**Hand-over note: calibration table for inertial navigation units**

The customer's test-equipment shop builds rigs to order for inertial-sensor laboratories. It wants a three-axis rate and position table with a built-in temperature chamber, and expects to build about 12 a year. This is a premium product: accuracy and dependable operation come before price.

- **Test unit:** up to 30 kg and 350 × 350 × 400 mm high. The table must also withstand 50 kg at rest. Fixtures use M6 screws on a 50 mm grid and two 8 mm pins 300 mm apart.
- **Motion:** endless turning on all axes, also together. Outer and middle axes 300 deg/s, inner axis 1,000 deg/s. Test programmes run for hours.
- **Accuracy:** angles true and axes square within 3 arc seconds. All three axes meet within 0.5 mm.
- **Temperature:** −70 to +120 °C around the unit, in a hall at 10 to 35 °C. No frost on the unit.
- **Connections to the unit:** 60 channels of 3 A, live while everything turns.
- **Site:** a bay of 3 × 3 m, 4.1 m clear height, and no more than 3 t on the floor.
- **Supplies:** 380 V three-phase, 16 kW. The site's refrigeration plant delivers refrigerant, with a return, and dry air at floor level. Amplifiers and controls stand in separate cabinets.
- **Safety:** one person loads the chamber by hand. It must not open unless it is at rest and cannot swing. A stop button or a mains failure must bring all axes to rest.

The operator wants to see the unit during a run. The shop assembles and services the machine itself, so seals, electrical contacts and angle sensors must be reachable without taking the main structure apart.

## Design

## The machine's own mass is the main load

The 30 kg unit is a small load. The long tilting group around it is the large one. I estimate that its moments of inertia differ by 94 kg m², still to be tested.

At 300 deg/s, or 5.24 rad/s, the azimuth axis tries to throw this group level. At 45° of tilt that asks ½ × 94 × 5.24² = 1,290 N m of the tilt drive. With both axes at that rate, the azimuth drive sees up to 94 × 5.24² = 2,580 N m. The table's 1.7 kg m² at 1,000 deg/s can add 1.7 × 17.5 × 5.24 × sin 45° = 110 N m to each. A gyroscopic moment, estimated at 6 kN m, also rocks the structure on its pedestal.

## Where the chamber sits

A fixed chamber round the whole gimbal would need no moving cold lines. But the tilting frame sweeps a radius of 793 mm, so the room would be at least 1.6 m each way, with about 15 m² of wall and the drives inside at −70 °C. A chamber on the inner table would have to spin at 1,000 deg/s.

I fix the chamber in the middle frame instead. A U-shaped yoke turns about the vertical, a closed frame tilts between its heads, and the table turns inside the chamber. The inner wall is then about 2.9 m².

The room is 640 mm wide and 616 mm deep. The unit's corners sweep a radius of 247 mm, and the door is 294 mm from the axis. The table face lies 250 mm below the crossing, so a 400 mm unit on a 50 mm fixture has its centre there.

## Bringing refrigerant in over the top

The spindle's 70 mm bore already carries harnesses of 18, 18 and 14 mm. A 50 mm lagged line does not fit beside them, and the slip ring closes the lower end.

From couplings on the pedestal's low rear panel, the cold lines and the dry air therefore climb a fixed arch to a rotary union above the azimuth axis. A light arch on the yoke takes them down to a second union on the left head. The left union reaches a radius of 1,140 mm and at that height the fixed arch starts at 1,183 mm, which leaves 43 mm. Straight legs would miss the 2,040 mm base, so the legs start close to the pedestal and lean outward.

Each union's stem runs in its own housing. A laminate disc that slides both ways turns it, so arch errors do not load the seals.

## Torque without gears

A reducer would suit the low speeds, but its backlash would use up the 3 arc seconds. All axes have frameless torque motors and absolute ring encoders with two opposed read heads.

| Axis | Estimated peak need | Motor rated / peak |
|---|---:|---:|
| Azimuth | 2,690 N m | 1,350 / 3,000 N m |
| Tilt, two motors | 1,400 N m | 805 / 2,150 N m |
| Spin | 15 N m | 35 / 90 N m |

The spin figure brings table and payload, 1.7 kg m², to 1,000 deg/s in two seconds.

The azimuth spindle has a back-to-back pair of 220 mm bore and a floating pair of 140 mm below. Their centres are 286 mm apart, so the rocking moment puts at most 6,000 / 0.286 = 21 kN on the lower pair. Ten M16 screws hold the yoke. At 3,000 N m each passes 2.9 kN by friction, which needs 19 kN of preload at a coefficient of 0.15. The rocking moment can take off another 11 kN.

The right tilt bearings locate the frame. The left pair floats 2 mm either way. A 50 K difference over about 1,110 mm of aluminium is 1.3 mm.

## A cold room with warm bearings

The walls hold about 77 mm of PIR foam, but only 38 to 50 mm at the back. At 0.025 W/mK and 110 K, with 0.6 m² at the back and 2.9 m² elsewhere, both taken at mid-foam, they leak 0.025 × 110 × (2.9 / 0.077 + 0.6 / 0.05), or about 137 W. Laminate frames separate inner and outer skins at the door seam, where two gaskets seal. A heated multi-pane window gives the view.

The table stands on a stainless tube of 170 mm with a 4 mm wall. Its 231 mm between flanges conducts about 15 W at 110 K. A dry-running PTFE lip seals it and a small heater keeps frost away. The inner bearing, motor and encoder stay outside the insulation.

A 3 kW heater, a 2.5 kW evaporator and a fan lie behind a baffle above the unit. Dry air purges the room.

## Castings for the frame, plate for the rest

At 12 a year, sand-casting patterns are worthwhile and dies are not. Yoke and middle frame are cored castings in A356 aluminium with 20 and 15 mm main walls. Iron at the same walls would weigh 2.7 times as much, and all of it would have to turn. Welded box structures would need many seams and stress relief before boring. The castings need draft, core openings and machined pads.

Pedestal, azimuth housing and end shield are cast iron, since they stand still and their mass helps. The 42CrMo4 azimuth spindle and the stainless table shaft are cast near shape, then turned and ground. Trunnions and bearing cartridges are turned from hollow bar.

Most covers, the weights and the chamber skins are laser-cut, and bent where needed. Both arches are mitred, welded box tube. Laminate frames are routed, because a laser chars them.

The base is welded plate on six levelling wedges at 540 mm radius. Standing free, 2,400 kg × 9.81 × 0.468 m resists 11 kN m against the 6 kN m that rocks it. Six holes take the foundation's anchor rods as well.

## Leads, stopping and loading

Three slip rings in series carry power, feedback and the user channels. The inner one has 64 ways of 3 A, and four sockets on the table offer 76 contacts.

I fit no friction brakes. The motors brake the axes, on resistors if the mains fail. Hand-set 20 mm pins then lock azimuth and tilt. The door lock gets current only at standstill with all three pins home, and no drive starts with a pin in or the door unlocked.

## Building it and reaching it later

The azimuth unit is built on the bench and lowered into the pedestal. The yoke follows. The middle frame arrives with chamber, table and door fitted, and hangs between the heads while the trunnions go in from outside. Arches, unions and lines come last.

Ground shims at the trunnions and the inner cartridge bring the axes in line and square. Dowels reamed afterwards keep them there. Steel weights balance the frame and the longer left head.

The tilt slip ring is under an end cap, the tilt encoder behind the right motor, and the inner slip ring and encoder behind the frame's bottom cover. The pedestal has a rear service opening.

## Check against the brief

The model that follows still lacks the larger motors, the wider arch, the loading platform with its lift, and the camera; all of them hold up its release.

- **30 kg, and 50 kg at rest:** met. With the spin axis level, 50 kg centred on the crossing and the table put 350 N m on the shaft, or 4 MPa in its wall and 1.3 kN on the worst M8 screw, where soft 304 yields at about 200 MPa and 7 kN.
- **Unit size and fixtures:** met, with 12 mm between the swept corners and the heater's lead, and 32 mm above a unit on a 50 mm fixture.
- **Endless turning:** met on all axes, as every lead and line crosses them by slip ring or rotary union. The life of rings and seals has to be worked out with their makers.
- **Rates:** 1,000 deg/s is within the motor's torque, with 20 N m of its rating left for seal and bearing drag. The estimated peaks at 300 deg/s are covered, but holding that rate for hours is missed. At 45° of tilt the rated torque holds 235 deg/s, or 225 with the table at full speed, if the motors give it at standstill, so faster runs are timed. The tilt motors must be rated for 1,400 N m together at standstill, and the azimuth motor for 2,580 / √2 = 1,820 N m. At the present 2.5 N m per millimetre the heads grow by 595 / 2.5 = 238 mm in all, more than the gaps of 43 and 125 mm to the fixed arch, so the arch must be widened.
- **3 arc seconds:** angle reading and squareness are to be tested. With the spin axis level, payload and table put 265 N m, all of it about the tilt axis, on a bearing of 9 kN m/mrad, which gives about 6 arc seconds and would alone miss the tilt angle. The shaft's tube, with a bending stiffness of 1.39 MN m² and 159 N m on average, adds 159 × 0.231 / 1,390,000 rad, or 5.5 arc seconds. The tilt control therefore corrects for both by payload and angle. A correction that is 10% out leaves 1.2 arc seconds, so the tilt angle too is to be tested.
- **Axes within 0.5 mm:** set with shims, to be tested.
- **−70 to +120 °C without frost:** to be tested.
- **60 channels:** the count is met, with 64 ways of 3 A in the inner slip ring. How warm the rings and bundled leads get with all 60 loaded must be worked out before release.
- **Bay and height:** the height is met, at 3.65 m of 4.1 m. The arch is 2.66 m across, and once widened it must be checked against the 3 m.
- **3 t:** not yet shown. I reckon 2.4 t, and a sum of the pieces comes nearer 2.7 t. The larger motors add about 0.14 t at the same torque per kilogram, which leaves under 0.2 t for the wider arch, the loading platform and the lift, so all three must be weighed.
- **16 kW:** rated outputs, heater and fan add up to 15.0 kW. Motor losses and short peaks may exceed the 1 kW left, to be tested. With the larger motors the sum is 20.6 kW, or 17.6 kW without the heater, so the chamber controller pauses it at peaks. The drives also share one DC link, over which the tilt drive returns half of the azimuth drive's 2,580 × 5.24 = 13.5 kW. Steady turning then peaks at 6.8 kW, or 10.5 kW with spin, heater and fan. Losses and run-up must be added to this and the drives set to keep the total under 16 kW; what the mains then give is to be tested.
- **Loading by hand:** missed from the floor. The table stands 1.9 m up, so one person needs a platform and a lifting aid for 30 kg. A railed platform with steps and a lift for the unit must both be added, with the drives locked while they stand there; their place in the bay has to be worked out.
- **Door lock and stopping:** the door lock waits for all three pins. With the tilt pins alone the yoke could still turn at the open door, so the azimuth lock has the tilt locks' second switch too. At 330 mm from the axis that switch would pass the cast barrel round the motor by only 1 mm, so the lock stands 3 mm further out. This leaves 4 mm, and the pin still enters its socket by 12 mm. The yoke has one socket, so the door always opens at the same place in the bay. Stopping is provided for, and both are to be tested with the cabinet.
- **View during a run:** met in part. The window turns with the frame, so the unit is seen only while the window faces the operator. A camera with a lamp at the window must show it otherwise; its ways through the slip rings have to be worked out.
- **Service access:** met, but the tilt encoder is reached only after the right motor has come out, and the table's shaft seal only after the table and its shaft.
- **Cost:** not costed.

One more weak spot is the crown union's drive disc. I estimate that yoke flex uses 1.7 of its 2 mm of float. Two bulkheads stiffen the hub for this reason, and the first machine must be measured there. If the float runs out, the disc needs longer slots.

design.py (build123d, millimetres) builds the pieces and their assembly, and ends with product, the parts list, where each made piece names the folder of its shop programs. Its other words: bodies: what moves as one, the first standing still; joins: how the copies of a body hold; joints: a tree, each at 0 in the pose drawn; stops: copies that meet at the end of a range; followers: pushed along until they touch; cables: drawn only; order: each copy with the way it comes from, and how far; show: about six seconds of the product at work; carries: the load of its use; yearly: how many are made in a year; spec: the ratings, loads, sizes and flows of such a product; drives: what moves each axis; tools: tool points with their payload; tolerances: datums, sizes and fits that matter, by piece. Part 1 of 6:

FILE: design.py
"""Three-axis rate and position table with a temperature chamber: yoke on a pedestal, tilting frame, table in the chamber."""
import math
from functools import cache
from typing import NamedTuple

from build123d import *


UP, DOWN = (0, 0, 1), (0, 0, -1)
FRONT, BACK = (0, -1, 0), (0, 1, 0)
LEFT, RIGHT = (-1, 0, 0), (1, 0, 0)
ON_END = (Align.CENTER, Align.CENTER, Align.MIN)
HANGING = (Align.CENTER, Align.CENTER, Align.MAX)
PITCH = {3: 0.5, 4: 0.7, 5: 0.8, 6: 1, 8: 1.25, 10: 1.5, 12: 1.75, 16: 2, 20: 1.5, 22: 1.5, 25: 1.5}
CLEARANCE = {3: 3.4, 4: 4.5, 5: 5.5, 6: 6.6, 8: 9, 10: 11, 12: 13.5, 16: 17.5}
CAP_HEAD = {3: 5.5, 4: 7, 5: 8.5, 6: 10, 8: 13, 10: 16, 12: 18, 16: 24}  # ISO 4762
BUTTON_HEAD = {4: (7.6, 2.2), 5: (9.5, 2.75), 6: (10.5, 3.3)}  # ISO 7380
WIDE_WASHER = {5: (15, 5.3, 2), 6: (17, 6.4, 3), 8: (21, 8.4, 4)}  # DIN 7349: outside, bore, thickness
SUNK_HEAD = 2.24  # ISO 10642, head over thread
DRILL_POINT = 0.3  # of the diameter, 118 degrees
DRAFT, CAST_R = 1.5, 6
LEAD_IN, GROMMET_LIP = 0.8, 2
EDGE_BREAK = 0.5  # on cut edges that a hand meets, where the piece is too large to tumble
NIP = 0.2  # a spacer is ground to the measured bearings and stands proud by this, so that their retainer clamps them
SHIM_T = 2  # shims are ground on assembly, to a wedge where need be, until the axes are in line and square within 3 arc seconds
DOWEL = "ISO2338"  # its holes are reamed through both pieces once the axis is set
SHOULDER, SHOULDER_L = "ISO7379", 10  # a shoulder screw drives a piece and leaves it free to slide
SHOULDER_SCREW = {4: (5, 8, 9, 4, 4), 5: (6, 9.5, 10, 4.5, 6)}  # thread: across the shoulder, thread's length, across the head, its height, grams
TURNED_PLAY, MILLED_PLAY = 0.1, 0.2  # of a pilot in a turned or a milled bore
SET_PLAY = 0.3  # of a bearing cartridge, which is clocked onto its axis before its screws are tightened


def tan(degrees):
    return math.tan(math.radians(degrees))


def polar(radius, degrees):
    return radius * math.cos(math.radians(degrees)), radius * math.sin(math.radians(degrees))


def circle(pcd, count, z, start=0):
    return [(*polar(pcd / 2, start + 360 * k / count), z) for k in range(count)]


def point(place, p):
    return tuple((place * Pos(*p)).position)


def heading(place, way):
    return tuple((place * Pos(*way)).position - place.position)


def mouth(at, way):
    """The place of a screw or drill at `at` that points along `way`."""
    return Plane(at, z_dir=-Vector(way)).location


class Holes(NamedTuple):
    """kind: through, blind, reamed, reamed blind, tapped or tapped through. sink: across a countersink."""
    at: list
    way: tuple
    d: float
    depth: float
    kind: str = "through"
    sink: float = 0

    def moved(self, place):
        return self._replace(at=[point(place, p) for p in self.at], way=heading(place, self.way))


class Bolts(NamedTuple):
    """A set of screws or dowels: where their heads bear, thread, length and the thickness that they clamp."""
    at: list
    way: tuple
    m: int
    length: float
    grip: float
    head: str = "ISO4762"

    def below(self, depth):
        return [tuple(Vector(p) + Vector(self.way) * depth) for p in self.at]

    def clear(self, start=0, depth=None):
        sink = round(SUNK_HEAD * self.m, 1) + 0.1 if self.head == "ISO10642" else 0
        return Holes(self.below(start), self.way, CLEARANCE[self.m], depth or self.grip - start, sink=sink)

    def roomy(self, d, depth=None):
        """Holes under wide washers, in a piece that is set before it is tightened."""
        return self.clear(WIDE_WASHER[self.m][2], depth)._replace(d=d)

    def tapped(self, through=0):
        depth = through or math.ceil(self.length - self.grip + 2 * PITCH[self.m])
        return Holes(self.below(self.grip), self.way, self.m, depth, "tapped through" if through else "tapped")

    def reamed(self, depth=None):
        return Holes(self.at, self.way, self.m, depth or self.grip, "reamed")

    def seat(self, through=0):
        """The holes that dowels are pressed into."""
        return Holes(self.below(self.grip), self.way, self.m, through or self.length - self.grip + 3, "reamed" if through else "reamed blind")


def shoulder_bolts(seats, way, m):
    """Shoulder screws whose shoulders seat at these points."""
    return Bolts([tuple(Vector(p) - Vector(way) * SHOULDER_L) for p in seats], way, m, SHOULDER_L + SHOULDER_SCREW[m][1], SHOULDER_L, SHOULDER)


def lead_in(d, at, way):
    """The chamfer at the mouth of a milled bore."""
    return Holes([at], way, d - 2, 3, sink=d + 2)


class Section(NamedTuple):
    """A turned piece from `start` along z: outside and bore as steps of (diameter, up to z)."""
    start: float
    outside: list
    bore: list = ()


def stepped(start, steps, side):
    """The (radius, z) corners of a row of steps, with a lead-in on each outer edge. side: 1 outside, -1 in a bore."""
    corners, low = [], start
    for k, (d, high) in enumerate(steps):
        r = d / 2
        for z, neighbour, way in ((low, k - 1, 1), (high, k + 1, -1)):
            proud = side * (d - steps[neighbour][0]) / 2 if 0 <= neighbour < len(steps) else math.inf
            edge = [(r - side * LEAD_IN, z), (r, z + way * LEAD_IN)] if proud > 1.5 * LEAD_IN else [(r, z)]
            corners += [p for p in edge[::way] if p not in corners]
        low = high
    return corners


def half_section(s):
    inside = stepped(s.start, s.bore, -1) if s.bore else [(0, s.start), (0, s.outside[-1][1])]
    return stepped(s.start, s.outside, 1) + inside[::-1]


def outline(corners, plane=Plane.XZ, radius=0):
    """A sketch with these corners; a corner's third figure is its radius, or one is given for all."""
    with BuildSketch(plane) as sketch:
        Polygon(*[corner[:2] for corner in corners], align=None)
        if radius:
            fillet(sketch.vertices(), radius)
        for x, y, r in [corner for corner in corners if corner[2:]]:
            fillet(sketch.vertices().sort_by_distance((x, y))[0], r)
    return sketch.sketch


def both_sides(corners):
    return corners + [(-x, z) for x, z in corners[::-1] if x]


def beside(path, distance):
    """A path of straight lines, moved to its left."""
    ways = [(Vector(*b) - Vector(*a)).normalized() for a, b in zip(path, path[1:])]
    lefts = [Vector(-w.Y, w.X) for w in ways]
    mitres = [lefts[0], *((a + b) / (1 + a.dot(b)) for a, b in zip(lefts, lefts[1:])), lefts[-1]]
    return [(x + distance * m.X, y + distance * m.Y) for (x, y), m in zip(path, mitres)]


def turns(path):
    """The angle by which a path turns left at each of its points."""
    ways = [math.degrees(math.atan2(b[1] - a[1], b[0] - a[0])) for a, b in zip(path, path[1:])]
    return [0, *((b - a + 180) % 360 - 180 for a, b in zip(ways, ways[1:])), 0]


def folded(path, thickness, radius, plane):
    """The section of a bent sheet that lies left of a path; radius: inside each bend."""
    other = beside(path, thickness)
    with BuildSketch(plane) as sketch:
        Polygon(*path, *other[::-1], align=None)
        for a, b, turn in list(zip(path, other, turns(path)))[1:-1]:
            for corner, outer in ((a, turn > 0), (b, turn < 0)):
                fillet(sketch.vertices().sort_by_distance(corner)[0], radius + thickness * outer)
    return sketch.sketch


def rounded(width, height, radius, plane=Plane.XY, centre=(0, 0)):
    with BuildSketch(plane) as sketch:
        with Locations(centre):
            RectangleRounded(width, height, radius)
    return sketch.sketch


def barrel(d, low, high, at=(0, 0), mode=Mode.ADD):
    """A cylinder along z, in the part that is being built."""
    with Locations((*at, low)):
        Cylinder(d / 2, high - low, align=ON_END, mode=mode)


def block(xs, ys, zs, mode=Mode.ADD):
    with Locations((min(xs), min(ys), min(zs))):
        Box(max(xs) - min(xs), max(ys) - min(ys), max(zs) - min(zs), align=(Align.MIN,) * 3, mode=mode)


@cache
def hole_shape(d, depth, kind, sink):
    r = d / 2
    wall = [(sink / 2, 0), (r, r - sink / 2)] if sink else [(r, 0)]
    if kind == "tapped":
        core, drilled = (d - PITCH[d]) / 2, depth + 2 * PITCH[d]
        wall += [(r, -depth), (core, -depth), (core, -drilled), (0, -drilled - 2 * core * DRILL_POINT)]
    else:
        wall += [(r, -depth), (0, -depth - d * DRILL_POINT * (kind == "blind"))]
    return Solid.revolve(Face(Wire.make_polygon([(x, 0, z) for x, z in [(0, 0), *wall]])), 360, Axis.Z)


def drill(*patterns):
    """Cuts holes in the part that is being built."""
    for h in patterns:
        with Locations(*[mouth(p, h.way) for p in h.at]):
            add(hole_shape(h.d, h.depth, h.kind, h.sink), mode=Mode.SUBTRACT)


def pad_edges(piece, z):
    """The outlines of a piece's level faces at a height."""
    return ShapeList(face.outer_wire() for face in piece.faces().filter_by(Plane.XY).filter_by_position(Axis.Z, z - 0.01, z + 0.01))


def burr(edge):
    """What a chamfer takes off the straight-sided outline of a top face."""
    plan = Wire.make_polygon([e @ 0 for e in edge.order_edges()])
    level = lambda z, out: Pos(0, 0, z) * plan.offset_2d(out, Kind.INTERSECTION)
    return Solid.make_loft([level(-1, 2), level(1, 2)], True) - Solid.make_loft([level(z, -z - EDGE_BREAK) for z in (-1, 1)], True)


def edge_nick(plane, corner):
    """The section that breaks a square edge at `corner` of a plane."""
    u, v = corner
    return outline([(u - EDGE_BREAK, v), (u, v - EDGE_BREAK), (u + EDGE_BREAK, v), (u, v + EDGE_BREAK)], plane)


def turned(section, *holes):
    with BuildPart() as part:
        revolve(outline(half_section(section)), Axis.Z)
        drill(*holes)
    return part.part


def drafted(corners, depth, draft=DRAFT):
    """A casting's prism along y, widest at its parting y = 0."""
    closed = [corners[-1], *corners, corners[0]]
    inward = beside(closed, depth * tan(draft))[1:-1]
    wire = lambda ps, y: Wire.make_polygon([(x, y, z) for x, z in ps])
    return Solid.make_loft([wire(inward, -depth), wire(corners, 0), wire(inward, depth)], ruled=True)


# ---------------------------------------------------------------- axes and pose
AXIS_Z = 2150  # all three axes cross here
TILT = -31
ARCH_TURN = 25
HOME = Location()
ARCH = Rot(0, 0, ARCH_TURN)
FRAME = Pos(0, 0, AXIS_Z) * Rot(TILT, 0, 0)
TO_RIGHT, TO_LEFT = Rot(0, 90, 0), Rot(0, -90, 0)  # lay z along the tilt axis
RIGHT_HEAD, LEFT_HEAD = (Pos(0, 0, AXIS_Z) * side for side in (TO_RIGHT, TO_LEFT))
RIGHT_END, LEFT_END = (FRAME * side for side in (TO_RIGHT, TO_LEFT))
HALF_TURN = Rot(0, 0, 180)

# ---------------------------------------------------------------- base and pedestal
BASE_D, BASE_Z, BASE_T = 2040, 100, 12
BASE_UNDER = BASE_Z - BASE_T
BASE_HOLE = 960
RIM_T, RIM_GAP = 6, 4
BASE_RING_D, BASE_RING_T, RIB_H, RIB_T = 1240, 10, 50, 10
RIB_PLACES = [ARCH * Rot(0, 0, 15 + 60 * k) for k in range(6)]
WEDGE_R, WEDGE_SCREW_Z, PAD_W, PAD_T, WEDGE_W, WEDGE_STUD = 540, 28, 100, 20, 115, 16  # the wedges stand under the pedestal's flange
WEDGE_PLACES = [ARCH * Rot(0, 0, 30 + 60 * k) * Pos(WEDGE_R, 0, 0) for k in range(6)]
RIM_PORT = Holes([(BASE_D / 2 - WEDGE_R, 0, WEDGE_SCREW_Z)], LEFT, 20, RIM_T + 2, sink=21)  # for the key of each wedge, shut by a flush plug
PAD_HOLE = Holes([(0, 0, BASE_UNDER - PAD_T)], UP, WEDGE_STUD, PAD_T, "tapped through")

FOOT_D, WAIST_D, WAIST_Z = 1200, 970, 775
PEDESTAL_WALL, PEDESTAL_FLANGE, FOOT_FLANGE = 15, 32, 24  # the foot is the thinner flange, as it freezes far from the risers
FOOT_BORE, WAIST_BORE = 1000, 880
BAY_W, BAY_Z, BAY_Y, BAY_LEAN = 360, 560, 604, 2  # service bay at the back
BAY_FACE = Plane((0, BAY_Y, BASE_Z), x_dir=LEFT, z_dir=(0, 1, tan(BAY_LEAN))).location * Pos(0, 240, 0)
HATCH = (260, 300)
PANEL_SIZE, PANEL_T = (320, 370), 4
PEDESTAL_BOLTS = Bolts(circle(2 * WEDGE_R, 12, BASE_UNDER, 15), UP, 16, 35, BASE_T)
ANCHOR_HOLES = Holes(circle(2 * WEDGE_R, 6, BASE_UNDER, ARCH_TURN + 38.5), UP, 22, BASE_T + FOOT_FLANGE)  # for the foundation's M20 rods, one beside each wedge
PANEL_BOLTS = Bolts([(x, y, PANEL_T) for x in (-145, 145) for y in (-168, 0, 168)], DOWN, 6, 16, PANEL_T, "ISO7380")
SOCKET_M, STOP_D, STOP_THREAD, STOP_NUT_H, STOP_DEPTH, STOP_TRAVEL = 25, 22, 13, 6, 47, 5
PANEL_COLUMNS, PANEL_ROWS, JAM_NUT = (-90, -30, 30, 90), (10, -50, -110), (32, 6)
SIGNAL_SOCKETS, POWER_SOCKETS, PANEL_COUPLINGS = (Holes([(x, y, PANEL_T) for x in xs], DOWN, SOCKET_M + 0.5, PANEL_T)
                                                  for xs, y in zip((PANEL_COLUMNS, PANEL_COLUMNS, PANEL_COLUMNS[2:]), PANEL_ROWS))
EARTH_BOLT = Bolts([(PANEL_COLUMNS[0], PANEL_ROWS[2], PANEL_T)], DOWN, 8, 16, 0)
EARTH_AT = BAY_FACE * Plane(EARTH_BOLT.below(PANEL_T)[0], x_dir=BACK, z_dir=DOWN).location
STAR_T, LUG_T, LUG_L, LUG_D = 0.8, 1, 24, 6
LUG_BOLT = Bolts([(0, 0, STAR_T + LUG_T)], DOWN, EARTH_BOLT.m, 16, STAR_T + LUG_T)  # base, yoke and frame have earth points, wired through the slip rings
STOP_AT = (0, 90, PANEL_T)
DRY_AIR_PORT = Holes([(PANEL_COLUMNS[3], STOP_AT[1], PANEL_T)], DOWN, SOCKET_M + 0.5, PANEL_T)

# ---------------------------------------------------------------- azimuth axis
DECK_D, DECK_Z, DECK_T = 944, 910, 25
NECK_D, NECK_Z, NECK_WALL, MOAT_Z = 500, 1015, 22, 935
COLLAR_BORE, SPIGOT_D, SPIGOT_H = 860, WAIST_BORE - 0.5, 8
MAIN_BEARING = (220, 300, 38)  # 71944, a pair back to back
MAIN_TOP = 960
MAIN_LOW = MAIN_TOP - 2 * MAIN_BEARING[2]
MAIN_SPACER_T = 3
MAIN_CLAMP = MAIN_TOP + MAIN_SPACER_T
MAIN_BOSS_D, MAIN_BOSS_Z, MAIN_LIP_D, MAIN_LIP_Z = 370, MAIN_CLAMP - NIP, 278, 866
BARREL_D, BARREL_Z, BARREL_PILOT_Z = 670, 645, 662
AZ_STATOR_PILOT, AZ_STATOR_PILOT_Z = 610, 675
AZ_STATOR_D, AZ_GAP_D, AZ_STATOR_TOP, AZ_STATOR_LOW = 590, 490, 845, 630
AZ_ROTOR_BORE, AZ_HUB_D, AZ_HUB_Z, AZ_HUB_T, AZ_HUB_BORE = 430, 480, 825, 25, 150
AZ_HUB_FIT = (AZ_HUB_BORE + MILLED_PLAY, AZ_HUB_D - MILLED_PLAY)
SHIELD_D, SHIELD_Z, SHIELD_T, SHIELD_LIP_Z, SHIELD_BOSS_D, SHIELD_BOSS_Z = 710, 605, 20, 656, 240, 670
STEADY_BEARING = (140, 190, 24)  # 71928, a pair that floats in a plain bore
STEADY_TOP, SHIELD_REGISTER = 660, BARREL_D + 0.4  # the bearings centre the end shield, then its screws are tightened
STEADY_LOW = STEADY_TOP - 2 * STEADY_BEARING[2]
SPINDLE_END, HUB_FACE, HUB_PILOT, SPINDLE_BORE = 585, 1025, 150, 70
AZ_RING_PILOT, RING_PILOT_H = 80, 4  # each scale ring is centred by a spigot
HUB_T = 35
MAIN_NUT, STEADY_NUT = (220, 3, 250, 26), (140, 2, 166, 20)  # thread, pitch, outside, height
AZ_SHOULDER = AZ_HUB_Z + AZ_HUB_T
AZ_SPINDLE = Section(SPINDLE_END, [(136, SPINDLE_END + 5), (STEADY_NUT[0], STEADY_LOW + 2), (STEADY_BEARING[0], STEADY_TOP), (AZ_HUB_BORE, AZ_SHOULDER),
                                   (MAIN_NUT[0], MAIN_LOW + 2), (MAIN_BEARING[0], MAIN_TOP), (246, 990), (290, HUB_FACE), (HUB_PILOT - MILLED_PLAY, HUB_FACE + SPIGOT_H)],
                     [(AZ_RING_PILOT, SPINDLE_END + RING_PILOT_H + 1), (SPINDLE_BORE, HUB_FACE + SPIGOT_H)])
MAIN_RETAINER_T = 12
SEAL_RING_D, SEAL_RING_BORE, SEAL_RING_T = 512, 376, 8
SEAL_RING_Z = HUB_FACE - SEAL_RING_T
RING_T, READER = 10, (18, 36, 32)  # encoders: the scale ring; a read head's depth, length and height
READER_GAP = 0.8
AZ_RING_D, AZ_SLIP_D, AZ_SLIP_L, SLIP_FLANGE_T = 255, 100, 260, 5
AZ_SLIP_END = SPINDLE_END - RING_T - AZ_SLIP_L
ARM_T, ARM_W, ARM_X = 3, 60, 160

HOUSING_BOLTS = Bolts(circle(914, 12, WAIST_Z - PEDESTAL_FLANGE), UP, 12, 55, PEDESTAL_FLANGE)
MAIN_RETAINER_BOLTS = Bolts(circle(336, 8, MAIN_CLAMP + MAIN_RETAINER_T), DOWN, 8, 25, MAIN_RETAINER_T + NIP)
AZ_HUB_BOLTS = Bolts(circle(186, 12, AZ_HUB_Z), UP, 10, 40, AZ_HUB_T)
AZ_ROTOR_BOLTS = Bolts(circle(456, 8, AZ_SHOULDER), DOWN, 8, 40, AZ_HUB_T)
SHIELD_BOLTS = Bolts(circle(638, 8, SHIELD_Z, 22.5), UP, 10, 60, BARREL_Z - SHIELD_Z)
AZ_RING_BOLTS = Bolts(circle(116, 4, SPINDLE_END - RING_T - SLIP_FLANGE_T, 45), UP, 6, 25, RING_T + SLIP_FLANGE_T)
ARM_BOLTS = Bolts([(ARM_X + 25, y, SHIELD_Z - ARM_T) for y in (-18, 18)], UP, 6, 16, ARM_T)
ARM_END_BOLTS = Bolts([(36, y, AZ_SLIP_END - ARM_T) for y in (-18, 18)], UP, 6, 12, ARM_T)
YOKE_BOLTS = Bolts(circle(210, 10, HUB_FACE + HUB_T), DOWN, 16, 60, HUB_T)
YOKE_DOWEL = Bolts(circle(210, 1, HUB_FACE + HUB_T, 198), DOWN, 12, 50, HUB_T, DOWEL)
SEAL_RING_BOLTS = Bolts(circle(412, 4, SEAL_RING_Z), UP, 6, 20, SEAL_RING_T)
READER_BOLTS = Bolts([(0, y, READER[2]) for y in (-12, 12)], DOWN, 4, 40, READER[2], "ISO7380")
HOUSING_VENTS = Holes(circle(412, 4, MOAT_Z, 20), DOWN, 9, MOAT_Z - DECK_Z + DECK_T)  # they also hold the casting on the mill
DECK_EYES = Holes(circle(890, 4, DECK_Z, 45), DOWN, 16, 30, "tapped", 17)  # for lifting eyes
MAIN_LEAD_IN, STEADY_LEAD_IN = lead_in(MAIN_BEARING[1], (0, 0, MAIN_BOSS_Z), DOWN), lead_in(STEADY_BEARING[1], (0, 0, SHIELD_Z), UP)
AZ_LEAD_HOLE = Holes([(0, 270, SHIELD_Z)], UP, 25, SHIELD_T)
SHIELD_EARTH = Plane((-180, 180, SHIELD_Z), x_dir=LEFT, z_dir=DOWN).location


def reader_places(ring_d, place):
    """Two read heads opposite each other, which cancels the ring's run-out."""
    return [place * Rot(0, 0, a) * Pos(ring_d / 2 + READER_GAP + READER[0] / 2, 0, 0) for a in (90, 270)]


AZ_READERS = reader_places(AZ_RING_D, Pos(0, 0, SHIELD_Z) * Rot(180, 0, 0))

# ---------------------------------------------------------------- stow locks; z runs from the pin's tip to its knob
PIN_D, PIN_TRAVEL, PIN_FREE, SLEEVE_L, KNOB_D, KNOB_L = 20, 25, 65, 70, 36, 40
SLEEVE_TOP, SLEEVE_MID = 30, PIN_FREE + SLEEVE_L / 2
PIN_SHANK = PIN_FREE + SLEEVE_L + PIN_TRAVEL
STOW_PIN = Section(0, [(PIN_D - 0.04, PIN_SHANK), (KNOB_D, PIN_SHANK + KNOB_L)])
CLIP_GROOVE, CLIP_T, CLIP_W, CLIP_LUG, CLIP_GAP = 19, 1.2, 2.6, 4, 3.6  # DIN 471 20 x 1.2
DETENT_W, DETENT_D, SOCKET_D = 4.4, 17.5, PIN_D + 0.5
PIN_GROOVES = [(CLIP_GROOVE, PIN_FREE - CLIP_T - 0.1, PIN_FREE), *[(DETENT_D, z - DETENT_W / 2, z + DETENT_W / 2) for z in (SLEEVE_MID, SLEEVE_MID + PIN_TRAVEL)]]
PLUNGER_M, PLUNGER_L, PLUNGER_NOSE, BALL_D, BALL_STROKE = 10, 19, 10.3, 6, 2
BALL_Y = STOW_PIN.outside[0][0] / 2 + math.sqrt(BALL_D ** 2 - DETENT_W ** 2) / 2
BALL_PRESSED = BALL_Y - PLUNGER_NOSE - BALL_D / 2 + BALL_STROKE
AZ_LOCK_TURN, AZ_LOCK_Z, AZ_LOCK_TIP, LOCK_PAD_Z, LOCK_PAD_W = -35, 968, 233, 914, 90  # far enough out for its switches to pass the cast barrel
AZ_LOCK = Rot(0, 0, AZ_LOCK_TURN) * Plane((AZ_LOCK_TIP, 0, AZ_LOCK_Z), x_dir=BACK, z_dir=RIGHT).location
AZ_SLEEVE_H, AZ_SLEEVE_W, AZ_SLEEVE_RIB, AZ_SLEEVE_FOOT = AZ_LOCK_Z - LOCK_PAD_Z, 74, 34, 12
TILT_LOCK_H, TILT_SLEEVE_W, TILT_SLEEVE_R, TILT_LOCK_TIP, TILT_LOCK_Z = 25, 110, 16, 605, 50
LOCK_SHIM_T = 1.5  # chosen on assembly, to bring the pin into line with its bush
TILT_SLEEVE_H = TILT_LOCK_H - LOCK_SHIM_T
AZ_SLEEVE_BOLTS = Bolts([(x, AZ_SLEEVE_FOOT - AZ_SLEEVE_H, SLEEVE_MID + z) for x in (-27, 27) for z in (-22, 22)], FRONT, 8, 25, AZ_SLEEVE_FOOT)
TILT_SLEEVE_BOLTS = Bolts([(x, SLEEVE_TOP, SLEEVE_MID + z) for x in (-38, 38) for z in (-18, 18)], FRONT, 8, 70, SLEEVE_TOP + TILT_LOCK_H)
SLEEVE_HOLES = [Holes([(0, SLEEVE_TOP, SLEEVE_MID)], FRONT, PLUNGER_M, SLEEVE_TOP - PIN_D / 2 + 2, "tapped through"),
                Holes([(0, 0, PIN_FREE + SLEEVE_L)], DOWN, PIN_D, SLEEVE_L, "reamed", PIN_D + 1)]
PIN_SWITCH_D, PIN_SWITCH_L, PIN_SWITCH_Z = 12, 68, SLEEVE_MID + PIN_TRAVEL  # its ball lies in the outer groove only while the pin is drawn right back
SWITCH_STATIONS = (PIN_SWITCH_Z, SLEEVE_MID)  # each lock has a second switch, whose ball is lifted all the way between the pin's two ends
PIN_SWITCH_THREADS = Holes([(0, -TILT_SLEEVE_H, z) for z in SWITCH_STATIONS], BACK, PLUNGER_M, TILT_SLEEVE_H - PIN_D / 2 + 2, "tapped through")
SOCKET_X, SOCKET_W, SOCKET_Z = (193, 220), 64, 950
SOCKET_BOLTS = Bolts([(sum(SOCKET_X) / 2, y, SOCKET_Z) for y in (-21, 21)], UP, 8, 90, HUB_FACE - SOCKET_Z)
SOCKET_HOLES = [SOCKET_BOLTS.clear(depth=SEAL_RING_Z - SOCKET_Z), Holes([(SOCKET_X[1], 0, AZ_LOCK_Z)], LEFT, SOCKET_D, SOCKET_X[1] - SOCKET_X[0], sink=SOCKET_D + 2)]
AZ_SOCKET = Rot(0, 0, AZ_LOCK_TURN)
BUSH_D, BUSH_L, BUSH_X = 25, 22, 613
SOCKET_BUSH = Section(0, [(BUSH_D + 0.07, BUSH_L)], [(PIN_D + 0.1, BUSH_L)])


def switch_way(y, depth):
    """Room for a pin's switches in what lies under its sleeve."""
    return Holes([(0, -y, z) for z in SWITCH_STATIONS], FRONT, PIN_SWITCH_D + 2, depth)


# ---------------------------------------------------------------- yoke
YOKE_DEPTH, ARM_DEPTH, YOKE_WALL = 472, 364, 20
YOKE_LOW, YOKE_FLOOR, YOKE_KNEE, THROAT_KNEE, ARM_TOP = 1030, 1281, 1340, 1428, 1900
YOKE_LOW_X, YOKE_KNEE_X, ARM_OUT, ARM_IN, THROAT_X = 672, 841, 809, 608, 455
CONE_D, CONE_TOP_D, HUB_BOSS_D = 630, 524, 520
HEAD_D, RIGHT_FACE, LEFT_FACE = 376, 815, 933
GUSSET_W, GUSSET_LOW = 180, 1880
ARCH_PAD_X, ARCH_PAD_W, ARCH_PAD_Z = 695, 120, 2365
HATCH_D, HATCH_PAD_D, HATCH_Z, HATCH_T = 280, 350, 1285, 4
BULKHEAD_X, BULKHEAD_T, BULKHEAD_DRAFT, BULKHEAD_WAY, BEAM_RUN = 150, 14, 0.5, 130, 1160  # two walls across the beam brace the hub's floor; the cables pass through them
HATCH_BOLTS = Bolts(circle(316, 6, HATCH_Z + HATCH_T), DOWN, 6, 16, HATCH_T, "ISO7380")
LOOP_M, LOOP_Y, LOOP_Z = 25, 60, 1935  # the glands of the two cables that loop to the cap
GLANDS = {20: (24, 26, 9, 8), LOOP_M: (30, 30, 10, 17)}  # thread: across flats, height, thread's length, bore
ARM_GLANDS = [mouth((ARM_OUT - LOOP_Y * tan(DRAFT), side * LOOP_Y, LOOP_Z), (-1, -side * tan(DRAFT), 0)) for side in (-1, 1)]
YOKE_EARTH = Rot(0, 0, 18) * Pos(128, 0, HUB_FACE + HUB_T) * Rot(0, 0, 90)  # under the hatch
ARCH_PAD_EYES = Holes([(x, 0, ARCH_PAD_Z) for x in (-ARCH_PAD_X, ARCH_PAD_X)], DOWN, 16, YOKE_WALL, "tapped through")  # for lifting eyes
PLUG_BLOCK = (50, 70, 150)  # the leads of yoke and frame end in keyed plugs, on a block that each has behind a cover
HATCH_PLUG_BOLTS = Bolts([(0, y, HATCH_T) for y in (-22, 22)], DOWN, 5, 16, HATCH_T, "ISO7380")
YOKE_PLUGS = Pos(0, 0, HATCH_Z)
MOTOR_BOX, MOTOR_BOX_T, MOTOR_BOX_Y, MOTOR_BOX_Z = 160, 30, -120, 1590  # on the left arm, it covers the left motor's plug
MOTOR_BOX_AT = Plane((MOTOR_BOX_Y * tan(DRAFT) - ARM_IN, MOTOR_BOX_Y, MOTOR_BOX_Z), x_dir=UP, z_dir=(1, -tan(DRAFT), 0)).location
MOTOR_BOX_BOLTS = Bolts([(x, y, MOTOR_BOX_T) for x in (-68, 68) for y in (-68, 68)], DOWN, 5, 40, MOTOR_BOX_T, "ISO7380")
MOTOR_BOX_PORT = Holes([(0, 0, 0)], DOWN, 32, YOKE_WALL + 1)

# ---------------------------------------------------------------- tilt axis; z runs outward from the crossing
TRUNNION_FACE, FRAME_PILOT, TRUNNION_FLANGE_T, TRUNNION_END, TRUNNION_BORE, TRUNNION_PILOT = 555, 90, 22, 688, 60, 70
FRAME_PAD = TRUNNION_FACE - SHIM_T
TRUNNION_FLANGE_D, TRUNNION_FLANGE = 220, TRUNNION_FACE + TRUNNION_FLANGE_T
TILT_BEARING = (120, 165, 22)  # 71924, a pair back to back in each head
SEAT, CARTRIDGE_FACE, CARTRIDGE_D, CARTRIDGE_FLANGE_D, SEAT_D = 645, 668, 230, 290, 296
TILT_BEARING_OUT = CARTRIDGE_FACE + NIP
TILT_BEARING_IN = TILT_BEARING_OUT - 2 * TILT_BEARING[2]
TILT_NUT = (120, 2, 145, 18)
TILT_LIP_D, TILT_RETAINER_T = 152, 8
TILT_FLOAT = 2  # the left pair floats by this either way; on the right a ground spacer fills it
TRUNNION = Section(FRAME_PAD - SPIGOT_H, [(FRAME_PILOT - MILLED_PLAY, TRUNNION_FACE), (TRUNNION_FLANGE_D, TRUNNION_FLANGE), (134, TILT_BEARING_IN),
                                          (TILT_BEARING[0], CARTRIDGE_FACE - 2), (TILT_NUT[0], TRUNNION_END)],
                   [(TRUNNION_BORE, TRUNNION_END - RING_PILOT_H - 1), (TRUNNION_PILOT, TRUNNION_END)])
TILT_CARTRIDGE = Section(ARM_IN + 4, [(CARTRIDGE_D - SET_PLAY, SEAT), (CARTRIDGE_FLANGE_D, CARTRIDGE_FACE)],
                         [(135, ARM_IN + 10), (TILT_LIP_D, TILT_BEARING_IN - TILT_FLOAT), (TILT_BEARING[1], CARTRIDGE_FACE)])
TILT_STATOR_D, TILT_GAP_D, TILT_ROTOR_BORE, END_WINDING, ROTOR_FLANGE_T, LEAD_GROOVE = 340, 280, 250, 12, 13, 12  # a motor in each head
STATOR_FLOOR, ARM_WAY = TRUNNION_END, (664, 735)  # between these the head is open to its arm
TILT_STATOR_LOW, TILT_HUB_FACE, HUB_WEB, TILT_HUB_END, TILT_HUB_ROOM = STATOR_FLOOR + 1, TRUNNION_END + RING_T, 720, 733, 116
TILT_HUB = Section(TILT_HUB_FACE - RING_PILOT_H, [(TRUNNION_PILOT - TURNED_PLAY, TILT_HUB_FACE), (146, TILT_HUB_END - 12), (TILT_ROTOR_BORE - TURNED_PLAY, TILT_HUB_END)],
                   [(TRUNNION_BORE, HUB_WEB), (TILT_HUB_ROOM, TILT_HUB_END)])
NO_RING = Pos(0, 0, -RING_T)  # the left hub stands on its trunnion, the right on the scale ring
TILT_RING_D, TILT_SLIP_D = 200, 76
COVER_T, COVER_BORE, RIGHT_COVER_T, RIGHT_COVER_BORE = 12, 76, 10, 84
CAP_FACE = RIGHT_FACE + RIGHT_COVER_T
BALANCE_D, BALANCE_T, BALANCE_SLOT, OUTER_RINGS, INNER_RINGS = 224, 20, (190, 34), 6, 3  # on the right cover, they balance the long left head about the azimuth axis
CAP_T, CAP_END, CAP_D, CAP_END_D, CAP_FLANGE_D, CAP_R = 2.5, 955, 250, 232, 364, 12
CAP_PROFILE = [(0, CAP_END), (CAP_END_D / 2, CAP_END), (CAP_D / 2, CAP_FACE), (CAP_FLANGE_D / 2, CAP_FACE)]
UNION_FACE, UNION_FLANGE_T, UNION_END, DROP_X, UNION_TOP = LEFT_FACE + COVER_T, 16, 1140, 1020, 85
# Each union's stem runs in its housing alone: an Oldham disc turns it by two flats of its square, and takes up lean, offset and growth.
STEM_D, STEM_SQUARE, STEM_NECK, STEM_PORT, STEM_NUT, DRY_AIR_D, DRY_AIR_X = 50, 52, 66, 13, (19, 18), 4, 17
DISC_D, DISC_W, DISC_T, DISC_PCD = 146, 124, 8, 128
DISC_BOLTS = shoulder_bolts(circle(DISC_PCD, 4, 0, 45), DOWN, 5)
DISC_PLAY, DISC_FLOAT = 0.1, 2  # the stem slides in the disc along x, and the disc on its screws along y, this far either way
DISC_WASHER = (12, 6.4, 1.6)  # ISO 7089 M6: outside, bore, thickness

TRUNNION_BOLTS = Bolts(circle(185, 8, TRUNNION_FLANGE, 22.5), DOWN, 12, 55, TRUNNION_FLANGE - FRAME_PAD)
TRUNNION_DOWEL = Bolts(circle(185, 1, TRUNNION_FLANGE, 90), DOWN, 10, 40, TRUNNION_BOLTS.grip, DOWEL)
CARTRIDGE_BOLTS = Bolts(circle(262, 8, CARTRIDGE_FACE, 22.5), DOWN, 8, 40, CARTRIDGE_FACE - SEAT)
CARTRIDGE_DOWELS = Bolts(circle(262, 2, CARTRIDGE_FACE), DOWN, 8, 40, CARTRIDGE_BOLTS.grip, DOWEL)
TILT_RETAINER_BOLTS = Bolts(circle(181, 6, TILT_BEARING_OUT + TILT_RETAINER_T), DOWN, 6, 20, TILT_RETAINER_T + NIP)
TILT_HUB_BOLTS = Bolts(circle(96, 12, HUB_WEB), DOWN, 10, 50, HUB_WEB - TRUNNION_END)
TILT_ROTOR_BOLTS = Bolts(circle(228, 12, TILT_HUB_END + ROTOR_FLANGE_T), DOWN, 8, 25, ROTOR_FLANGE_T, "ISO10642")
TILT_SLIP_BOLTS = Bolts(circle(DISC_PCD, 4, TILT_HUB_END + SLIP_FLANGE_T, 45), DOWN, 5, 16, SLIP_FLANGE_T)
COVER_BOLTS, RIGHT_COVER_BOLTS = (Bolts(circle(358, 12, face + t, 15), DOWN, 6, 25, t, head)
                                  for face, t, head in ((LEFT_FACE, COVER_T, "ISO4762"), (RIGHT_FACE, RIGHT_COVER_T, "ISO10642")))
STATOR_BOLTS, RIGHT_STATOR_BOLTS = (bolts._replace(at=circle(320, 6, bolts.at[0][2], 30), m=10, length=30) for bolts in (COVER_BOLTS, RIGHT_COVER_BOLTS))
SET_SCREW_X, SET_SCREW_L = 840, 16  # two steady the long stator
STATOR_SET_SCREWS = [Bolts([(*polar(TILT_STATOR_D / 2 - 0.075 + SET_SCREW_L, a), SET_SCREW_X)], (*polar(-1, a), 0), 8, SET_SCREW_L, 0, "ISO4026") for a in (247.5, 292.5)]
OUTER_RING_BOLTS = Bolts(circle(170, 2, CAP_FACE + OUTER_RINGS * BALANCE_T, 45), DOWN, 8, OUTER_RINGS * BALANCE_T + RIGHT_COVER_T, OUTER_RINGS * BALANCE_T)
INNER_RING_BOLTS = Bolts(circle(170, 2, RIGHT_FACE - INNER_RINGS * BALANCE_T, 135), UP, 8, INNER_RINGS * BALANCE_T + RIGHT_COVER_T, INNER_RINGS * BALANCE_T)
CAP_BOLTS = Bolts(circle(344, 6, CAP_FACE + CAP_T), DOWN, 6, 12, CAP_T, "ISO7380")
CAP_END_BOLTS = Bolts([(x, 0, CAP_END + CAP_T) for x in (-26, 26)], DOWN, 6, 12, CAP_T, "ISO7380")
CAP_PORTS = Holes([(0, y, CAP_END + CAP_T) for y in (-70, 70)], DOWN, LOOP_M + 0.5, CAP_T)
UNION_BOLTS = Bolts(circle(170, 4, UNION_FACE + UNION_FLANGE_T, 45), DOWN, 6, 25, UNION_FLANGE_T)
COVER_PORT = Holes([(LEAD_GROOVE / 2 - TILT_STATOR_D / 2, 0, UNION_FACE)], DOWN, 20, COVER_T, "tapped through")  # for the lead of the union's heater
TILT_READERS = reader_places(TILT_RING_D, Pos(0, 0, CARTRIDGE_FACE))

# ---------------------------------------------------------------- middle frame; x along the tilt axis, z along the inner axis
FRAME_X, FRAME_TOP, FRAME_LOW, FRAME_DEPTH, FRAME_CORNER = 548, 593, -690, 260, 40
FRAME_Y, SOLE_STOCK = FRAME_DEPTH / 2, 6
FRAME_WALL, FRAME_SOLE, FRAME_PAD_D, FRAME_PAD_T = 15, 24, 230, 35
CHAMBER_X, CHAMBER_TOP, CHAMBER_LOW, CHAMBER_GAP = 400, 450, -530, 5
CHAMBER_MID = (CHAMBER_TOP + CHAMBER_LOW) / 2
TOWER_X, TOWER_Y, TOWER_R, TOWER_Z, TOWER_WALL, TOWER_FLOOR, LID_T = 197, 190, 90, 764, 22, 600, 6  # the fan's housing
DUCT_X, DUCT_D, DUCT_Z = 215, 130, 670
SPINDLE_BOSS_D, SHAFT_WAY_D, SIDE_WAY_D, FAN_WAY_D = 320, 190, 70, 60
HAND_HOLE_X, HAND_HOLE_Z, HAND_HOLE, HAND_COVER, HAND_COVER_T = 476, -88, (70, 90), (124, 154), 8
HAND_COVER_BOLTS = Bolts([(x, z, HAND_COVER_T) for x in (-45, 0, 45) for z in (-65,)] + [(0, 65, HAND_COVER_T)], DOWN, 6, 20, HAND_COVER_T)
HAND_COVERS = [Plane((x, -FRAME_Y, HAND_HOLE_Z), x_dir=RIGHT, z_dir=FRONT).location for x in (-HAND_HOLE_X, HAND_HOLE_X)]
TILT_LOCKS = [Plane((side * TILT_LOCK_TIP, -FRAME_Y - TILT_LOCK_H, TILT_LOCK_Z), x_dir=(0, 0, -side), z_dir=(-side, 0, 0)).location for side in (-1, 1)]
BUSH_PLACES = [Plane((side * BUSH_X, -FRAME_Y - TILT_LOCK_H, AXIS_Z + TILT_LOCK_Z), z_dir=(side, 0, 0)).location for side in (-1, 1)]
NAME_PLATE, NAME_PLATE_AT = (146, 64, 1), Plane((-446, -FRAME_Y, -620), x_dir=RIGHT, z_dir=FRONT).location
LID_BOLTS = Bolts([(x, y, TOWER_Z + LID_T) for x in (-90, 90) for y in (TOWER_WALL / 2 - TOWER_Y, TOWER_Y - TOWER_WALL / 2)], DOWN, 6, 20, LID_T, "ISO10642")
COUNTERWEIGHT, COUNTERWEIGHTS, COUNTERWEIGHT_T, COUNTERWEIGHT_BORE = (326, 320, 70), 7, 12, 160  # they balance the inner axis' drive
STACK_T = COUNTERWEIGHTS * COUNTERWEIGHT_T
COUNTERWEIGHT_BOLTS = Bolts([(x, y, TOWER_FLOOR + STACK_T) for x in (-110, 110) for y in (-110, 110)], DOWN, 12, 110, STACK_T)
TOWER_FLOOR_T = 22
TOWER_EYES = Holes([(x * (TOWER_X - TOWER_WALL / 2 - 2), y, TOWER_Z) for x in (-1, 1) for y in (-75, 75)], DOWN, 10, 20, "tapped")  # for lifting eyes
FRAME_PLUGS = Plane((HAND_HOLE_X, FRAME_Y - FRAME_WALL, HAND_HOLE_Z), x_dir=RIGHT, z_dir=BACK).location
SPOT_FACE_D, SPOT_FACE = 14, 1.5  # under the heads that bear on the casting
FRAME_PLUG_BOLTS = Bolts([(x, y, FRAME_WALL - SPOT_FACE) for x, y, _ in HATCH_PLUG_BOLTS.at], DOWN, 5, 25, FRAME_WALL - SPOT_FACE, "ISO7380")
FRAME_SPOT_FACES = Holes(FRAME_PLUG_BOLTS.below(-SPOT_FACE), DOWN, SPOT_FACE_D, SPOT_FACE).moved(FRAME_PLUGS)
WEIGHT_X, WEIGHT, TRIM, WEIGHT_T = 338, (240, 270), (180, 190), 15
WEIGHT_PLACES = [Pos(x, 0, FRAME_LOW) for x in (-WEIGHT_X, WEIGHT_X)]
WEIGHT_BOLTS = Bolts([(x, y, -WEIGHT_T) for x in (-100, 100) for y in (105,)] + [(0, -112, -WEIGHT_T)], UP, 8, 35, WEIGHT_T)
TRIM_BOLTS = Bolts([(x, 60, -2 * WEIGHT_T) for x in (-60, 60)], UP, 8, 25, WEIGHT_T)
BRACKET_W, BRACKET_LEG, BRACKET_FOOT, BRACKET_T, BRACKET_X, BRACKET_PITCH = 120, 120, 70, 5, 295, 40
BRACKET_PLACES = [turn * at for turn in (HOME, HALF_TURN) for at in (
    *(Pos(x, -y, CHAMBER_TOP) for x, y in ((-BRACKET_X, FRAME_Y), (0, TOWER_Y), (BRACKET_X, FRAME_Y))),
    *(Pos(x, -FRAME_Y, CHAMBER_LOW) * Rot(0, 180, 0) for x in (-BRACKET_X, BRACKET_X)))]
SKIN_T, SIDE_T, NUT_PLATE, NUT_PLATE_T = 1.5, 2.5, (116, 26), 8
BRACKET_FOOT_Y, BRACKET_SLOT = -46, 3  # the slots take up the casting's and the welded shell's tolerance
BRACKET_LEG_BOLTS = Bolts([(k * BRACKET_PITCH, -BRACKET_T, 95) for k in (-1, 0, 1)], BACK, 8, 20, BRACKET_T)
BRACKET_FOOT_BOLTS = Bolts([(k * BRACKET_PITCH, BRACKET_FOOT_Y, BRACKET_T) for k in (-1, 0, 1)], DOWN, 8, 16, BRACKET_T + SKIN_T)
BOX_X, BOX_Y, BOX_TOP, BOX_T, BOX_R, BOX_BACK, BOX_NOTCH = 215, -260, -535, 2, 10, -100, 300  # the board's cover
BOX_BOLTS = Bolts([(x, -114, FRAME_LOW - BOX_T) for x in (-180, 180)], UP, 6, 16, BOX_T, "ISO7380")
BOARD, BOARD_T, STANDOFF_D, STANDOFF_L = (140, 70), 1.6, 4.2, 8
BOARD_HOLES = [(x * (BOARD[0] / 2 - 5), y * (BOARD[1] / 2 - 5)) for x in (-1, 1) for y in (-1, 1)]
BOARD_FOOT = Plane((0, BOX_Y, -610), x_dir=LEFT, z_dir=BACK).location
BOARD_AT = BOARD_FOOT * Pos(0, 0, STANDOFF_L)
BOARD_TERMINALS = [(-48, -25), (-16, -25), (-28, 25), (0, 25), (28, 25), (18, -25), (46, -25)]  # 24 V, safety relay, cut-out, door lock, window, right and left pin
BOARD_PORTS = Holes([(x, 28 - SPINDLE_BOSS_D / 2, -610) for x in (120, -120)], BACK, 22, FRAME_WALL + 8)
BOARD_BOLTS = Bolts([(*p, BOARD_T) for p in BOARD_HOLES], DOWN, 3, 6, BOARD_T)
PAN_X, PAN_Y, PAN_T, PAN_TOP = 212, 160, 2, FRAME_LOW - 4
VENT_D, VENT_T, VENT_EAR = 140, 3, 22

# ---------------------------------------------------------------- inner axis
TABLE_D, TABLE_Z, TABLE_T, TABLE_GRID, TABLE_PILOT, PILOT_H = 520, -250, 19, 50, 172, 5
TABLE_LOW = TABLE_Z - TABLE_T
INNER_BEARING, OUTER_RING_H, OUTER_RING_DOWN = (150, 240, 40), 26, 7  # a table bearing, preloaded by its maker and bolted through both rings
INNER_TOP = -556
INNER_LOW, INNER_SEAT = INNER_TOP - INNER_BEARING[2], INNER_TOP - OUTER_RING_DOWN - OUTER_RING_H
INNER_END, INNER_TAIL, INNER_BORE, SHAFT_PILOT, INNER_RING_PILOT = -670, 96, 56, 110, 64
INNER_STATOR_D, INNER_GAP_D, INNER_ROTOR_BORE, INNER_STATOR, INNER_ROTOR = 220, 170, 130, (-666, -616), (-662, -620)
INNER_PILOT, INNER_FLANGE_D, INNER_FACE, INNER_FLANGE = 250, 290, -702, FRAME_LOW - SHIM_T
INNER_SPINDLE = Section(INNER_END, [(INNER_TAIL - 0.15, INNER_LOW - 2), (INNER_BEARING[0], INNER_TOP), (180, CHAMBER_LOW), (SHAFT_PILOT - TURNED_PLAY, CHAMBER_LOW + PILOT_H)],
                        [(INNER_BORE, INNER_LOW + 14), (96, CHAMBER_LOW + PILOT_H)])
INNER_CARTRIDGE = Section(INNER_FACE, [(INNER_FLANGE_D, INNER_FLANGE), (INNER_PILOT - SET_PLAY, INNER_SEAT + 5)],
                          [(INNER_STATOR_D + TURNED_PLAY, INNER_STATOR[1]), (208, INNER_SEAT), (INNER_BEARING[1] + 0.02, INNER_SEAT + 5)])
INNER_WEB = INNER_END - 10
INNER_HUB = Section(INNER_WEB, [(146, INNER_ROTOR[0]), (INNER_ROTOR_BORE - TURNED_PLAY, INNER_ROTOR[1])],
                    [(INNER_RING_PILOT, INNER_WEB + RING_PILOT_H + 1), (INNER_BORE, INNER_END), (INNER_TAIL, INNER_ROTOR[1])])
INNER_RING_D, INNER_SLIP_D, INNER_SLIP_TOP, INNER_STEM_D = 150, 54, -570, 44
END_PLATE_T, END_BOSS_Z = 8, -724
END_PLATE_Z = INNER_FACE - END_PLATE_T
STEM_FLOAT, STEM_HOLE_D = 1.5, 6.5  # the slip ring's stem hangs in its own bearings, clear of the end plate: two shoulder screws in roomy holes only keep it from turning
END_PLATE = Section(END_BOSS_Z, [(150, END_PLATE_Z), (INNER_PILOT, INNER_FACE), (INNER_STATOR_D, INNER_FACE + 3)],
                    [(110, END_PLATE_Z), (18, INNER_FACE - STEM_FLOAT), (INNER_STEM_D + 4, INNER_FACE), (210, INNER_FACE + 3)])
SHAFT_D, SHAFT_BORE, SHAFT_FLOOR, SHAFT_FLANGE_T = 170, 162, CHAMBER_LOW + 16, 14  # a thin stainless wall: stiff, and it lets under 30 W through
SHAFT = Section(CHAMBER_LOW, [(SHAFT_D, TABLE_LOW - SHAFT_FLANGE_T), (230, TABLE_LOW), (TABLE_PILOT - MILLED_PLAY, TABLE_LOW + PILOT_H - 0.5)],
                [(SHAFT_PILOT, SHAFT_FLOOR), (SHAFT_BORE, TABLE_LOW + PILOT_H - 0.5)])
SHAFT_PORTS = [Holes([(*polar(SHAFT_D / 2, a), TABLE_LOW - 60)], (*polar(-1, a), 0), 16, (SHAFT_D - SHAFT_BORE) / 2 + 1) for a in range(0, 360, 90)]
SHAFT_HEATER = (SHAFT_FLOOR + 15, SHAFT_FLOOR + 55)
INNER_CARTRIDGE_BOLTS = Bolts(circle(271, 6, INNER_FACE, 30), UP, 8, 30, FRAME_LOW - INNER_FACE)
INNER_DOWELS = Bolts(circle(271, 2, INNER_FACE, 60), UP, 8, 30, INNER_CARTRIDGE_BOLTS.grip, DOWEL)
BEARING_INNER_BOLTS = Bolts(circle(165, 12, INNER_LOW, 15), UP, 6, 55, INNER_BEARING[2])
BEARING_OUTER_BOLTS = Bolts(circle(225, 12, INNER_SEAT + OUTER_RING_H), DOWN, 6, 40, OUTER_RING_H)
INNER_READER_BOLTS = Bolts([(x, y, -END_PLATE_T) for x, y, _ in READER_BOLTS.at], UP, 4, 16, END_PLATE_T)
GAUGE_PORTS = Holes(circle(170, 2, END_PLATE_Z, 113), UP, 16, END_PLATE_T)  # a feeler reaches each read head's gap

INNER_HUB_BOLTS = Bolts(circle(77, 6, INNER_WEB - RING_T - SLIP_FLANGE_T), UP, 6, 40, INNER_END - INNER_WEB + RING_T + SLIP_FLANGE_T)
END_PLATE_BOLTS = Bolts(circle(236, 4, END_PLATE_Z, 45), UP, 6, 20, END_PLATE_T)
STEM_BOLTS = shoulder_bolts([(0, y, INNER_FACE) for y in (-15, 15)], UP, 4)
STEM_HOLES = Holes(STEM_BOLTS.below(SHOULDER_L - END_PLATE_T), UP, STEM_HOLE_D, END_PLATE_T)
VENT_BOLTS = Bolts([(*polar(65, a), END_BOSS_Z - PAN_T - VENT_T) for a in (-20, 160)], UP, 6, 16, PAN_T + VENT_T, "ISO7380")
END_PLATE_PORT = Holes([(94, 0, END_PLATE_Z)], UP, 18, END_PLATE_T)
END_BOSS_TURNS = (0, 15, 30)
END_BOSS_PORTS = [Holes([(76, 0, END_BOSS_Z + 7)], LEFT, 10, 22).moved(Rot(0, 0, a)) for a in END_BOSS_TURNS]
SOLE_PORT_X, USER_PORT_Y = 180, 36
SOLE_PORTS = Holes([(SOLE_PORT_X, y, FRAME_LOW) for y in (0, USER_PORT_Y)], UP, 25, FRAME_SOLE)
FRAME_EARTH = Plane((SOLE_PORT_X, -85, FRAME_LOW), x_dir=LEFT, z_dir=DOWN).location
SHAFT_BOLTS = Bolts(circle(138, 8, SHAFT_FLOOR, 22.5), DOWN, 8, 30, SHAFT_FLOOR - CHAMBER_LOW)
SHAFT_DOWEL = Bolts(circle(138, 1, SHAFT_FLOOR), DOWN, 8, 30, SHAFT_BOLTS.grip, DOWEL)
TABLE_BOLTS = Bolts(circle(202, 8, TABLE_Z, 22.5), DOWN, 8, 30, TABLE_T, "ISO10642")
TABLE_DOWEL = Bolts(circle(202, 1, TABLE_Z), DOWN, 8, 30, TABLE_T, DOWEL)
TABLE_SOCKETS = Holes(circle(450, 4, TABLE_Z), DOWN, SOCKET_M, TABLE_T, "tapped through")
TABLE_DOWELS = Holes([(x, 0, TABLE_Z) for x in (-150, 150)], DOWN, 8, TABLE_T, "reamed")
GRID = [(TABLE_GRID * (i + 0.5), TABLE_GRID * (j + 0.5), TABLE_Z) for i in range(-5, 5) for j in range(-5, 5)]
TABLE_THREADS = Holes([p for p in GRID if TABLE_GRID < math.hypot(*p[:2]) < TABLE_D / 2 - 20 and all(math.dist(p, q) > 30 for q in TABLE_SOCKETS.at)], DOWN, 6, TABLE_T,
                      "tapped through")
INNER_READERS = reader_places(INNER_RING_D, Pos(0, 0, INNER_FACE))

# ---------------------------------------------------------------- chamber and door
CHAMBER_Y, SEAM_Y, SEAM, CHAMBER_R = 375, -290, 8, 45
MOUTH_Y, DOOR_BACK = SEAM_Y + SEAM / 2, SEAM_Y - SEAM / 2
WRAP_X = CHAMBER_X - SIDE_T
INSULATION, LINER_T, LINER_R, LINER_BACK, BREAKER_T, SEALANT = 80, 1.5, 6, 322, 8, 1.2
ROOM_X, ROOM_TOP, ROOM_LOW = CHAMBER_X - INSULATION, CHAMBER_TOP - INSULATION, CHAMBER_LOW + INSULATION
LINER_SIDE_PLACES = [HOME, Pos(-2 * ROOM_X - LINER_T, 0, 0)]
WINDOW, WINDOW_R, WINDOW_LEDGE = (280, 370), 14, 15
BEZEL_W, BEZEL_LAP, BEZEL_T = 12, 6, 2
BEZEL_BOLTS = Bolts([(x * (WINDOW[0] / 2 + 2), -CHAMBER_Y - BEZEL_T, CHAMBER_MID + z * (WINDOW[1] / 2 + 2)) for x in (-1, 1) for z in (-1, 1)], BACK, 5, 10, BEZEL_T, "ISO7380")
ROOM_MOUTH = (2 * (ROOM_X + LINER_T), ROOM_TOP - ROOM_LOW + 2 * LINER_T)
BREAKER, BREAKER_R = (2 * (WRAP_X - SEALANT), CHAMBER_TOP - CHAMBER_LOW - 2 * (SKIN_T + SEALANT)), 3
BREAKER_OPENING = tuple(size + 2 * SEALANT for size in ROOM_MOUTH)
BREAKER_PLACES = [HOME, Pos(0, -SEAM - BREAKER_T, 0)]  # chamber and door: no metal joins liner and skin
GASKETS, GASKET_W, GASKET_T = ((780, 960), (690, 870)), 16, 11  # squeezed to the seam's width
GASKET_R, GASKET_GROOVE, GASKET_FOOT = 30, (6, 4), (6.6, 3.5)  # each gasket's foot is pressed into the door's breaker frame: width and depth
PORT_D, PORT_BORE, SEAL_D, SEAL_FLANGE_T, SEAL_SEAT, SEAL_T = 70, 60, 196, 19, 200, 12
PLUG_T, PLUG_DEPTH, PORT_PLUG_D, SHAFT_PLUG_D = 6, 10, 61, 112  # soft silicone plugs round the hoses and leads
HOSE_D, HOSE_OFF, EARTH_WAY, BREATHER, USER_LEAD_R = 10, 8, (0, 12), (0, -18), 14
PORT_BUSH = Section(0, [(PORT_D - 0.2, INSULATION)], [(PORT_BORE, INSULATION)])
PORT_PLACES = [TO_LEFT * Pos(0, 0, ROOM_X), TO_RIGHT * Pos(0, 0, ROOM_X), Pos(0, 0, ROOM_TOP)]
SEAL_TOP = ROOM_LOW + SEAL_FLANGE_T
SEAL_FLANGE_D, SEAL_RETAINER_BORE, SEAL_RETAINER_T = 244, 188, 2
SEAL_RIM = SEAL_TOP + NIP  # the seal stands proud, so that its retainer clamps it when the cold has shrunk it in its seat
SEAL_HOUSING = Section(CHAMBER_LOW + 2, [(SEAL_D - 4, ROOM_LOW), (SEAL_FLANGE_D, SEAL_TOP)], [(SHAFT_D + 4, SEAL_RIM - SEAL_T), (SEAL_SEAT, SEAL_TOP)])
SEAL_BOLTS = Bolts(circle(224, 4, SEAL_RIM + SEAL_RETAINER_T, 45), DOWN, 5, 25, SEAL_FLANGE_T + NIP + SEAL_RETAINER_T, "ISO7380")
SEAL_HOLES = SEAL_BOLTS.clear(SEAL_RETAINER_T + NIP)._replace(d=9)  # the housing is centred on the shaft, on a bed of silicone
CLINCH_HOLE, CLINCH_D, CLINCH_H = 6.4, 8.7, 2  # M5 self-clinching nut
BAFFLE_Z, BAFFLE_T, BAFFLE_Y, BAFFLE_FLANGE, INLET_D, SLOT, SLOT_WEB = 250, 2, (-278, 318), 32, 210, (30, 4), 2  # the inlet guards the fan wheel (ISO 13857)
BAFFLE_X = ROOM_X - WIDE_WASHER[5][2]  # it slides in free, and washers fill the gap
OUTLET_Y, OUTLET, OUTLET_PITCH, OUTLETS = 282, (62, 8), 11, 55
BAFFLE_BOLTS = [Bolts([(side * (BAFFLE_X - BAFFLE_T), y, BAFFLE_Z - 18) for y in (-200, 200)], (side, 0, 0), 5, 12, ROOM_X - BAFFLE_X + BAFFLE_T, "ISO7380") for side in (-1, 1)]
RISERS, HOSE_RISER = (295, 265), -270
BAFFLE_PORTS = Holes([(x, y, BAFFLE_Z + BAFFLE_T) for x, y in ((HOSE_RISER, -STEM_PORT), (HOSE_RISER, STEM_PORT), (RISERS[0], 0), (RISERS[1], 0))],
                     DOWN, HOSE_D + 6, BAFFLE_T)  # hoses on the left, leads on the right
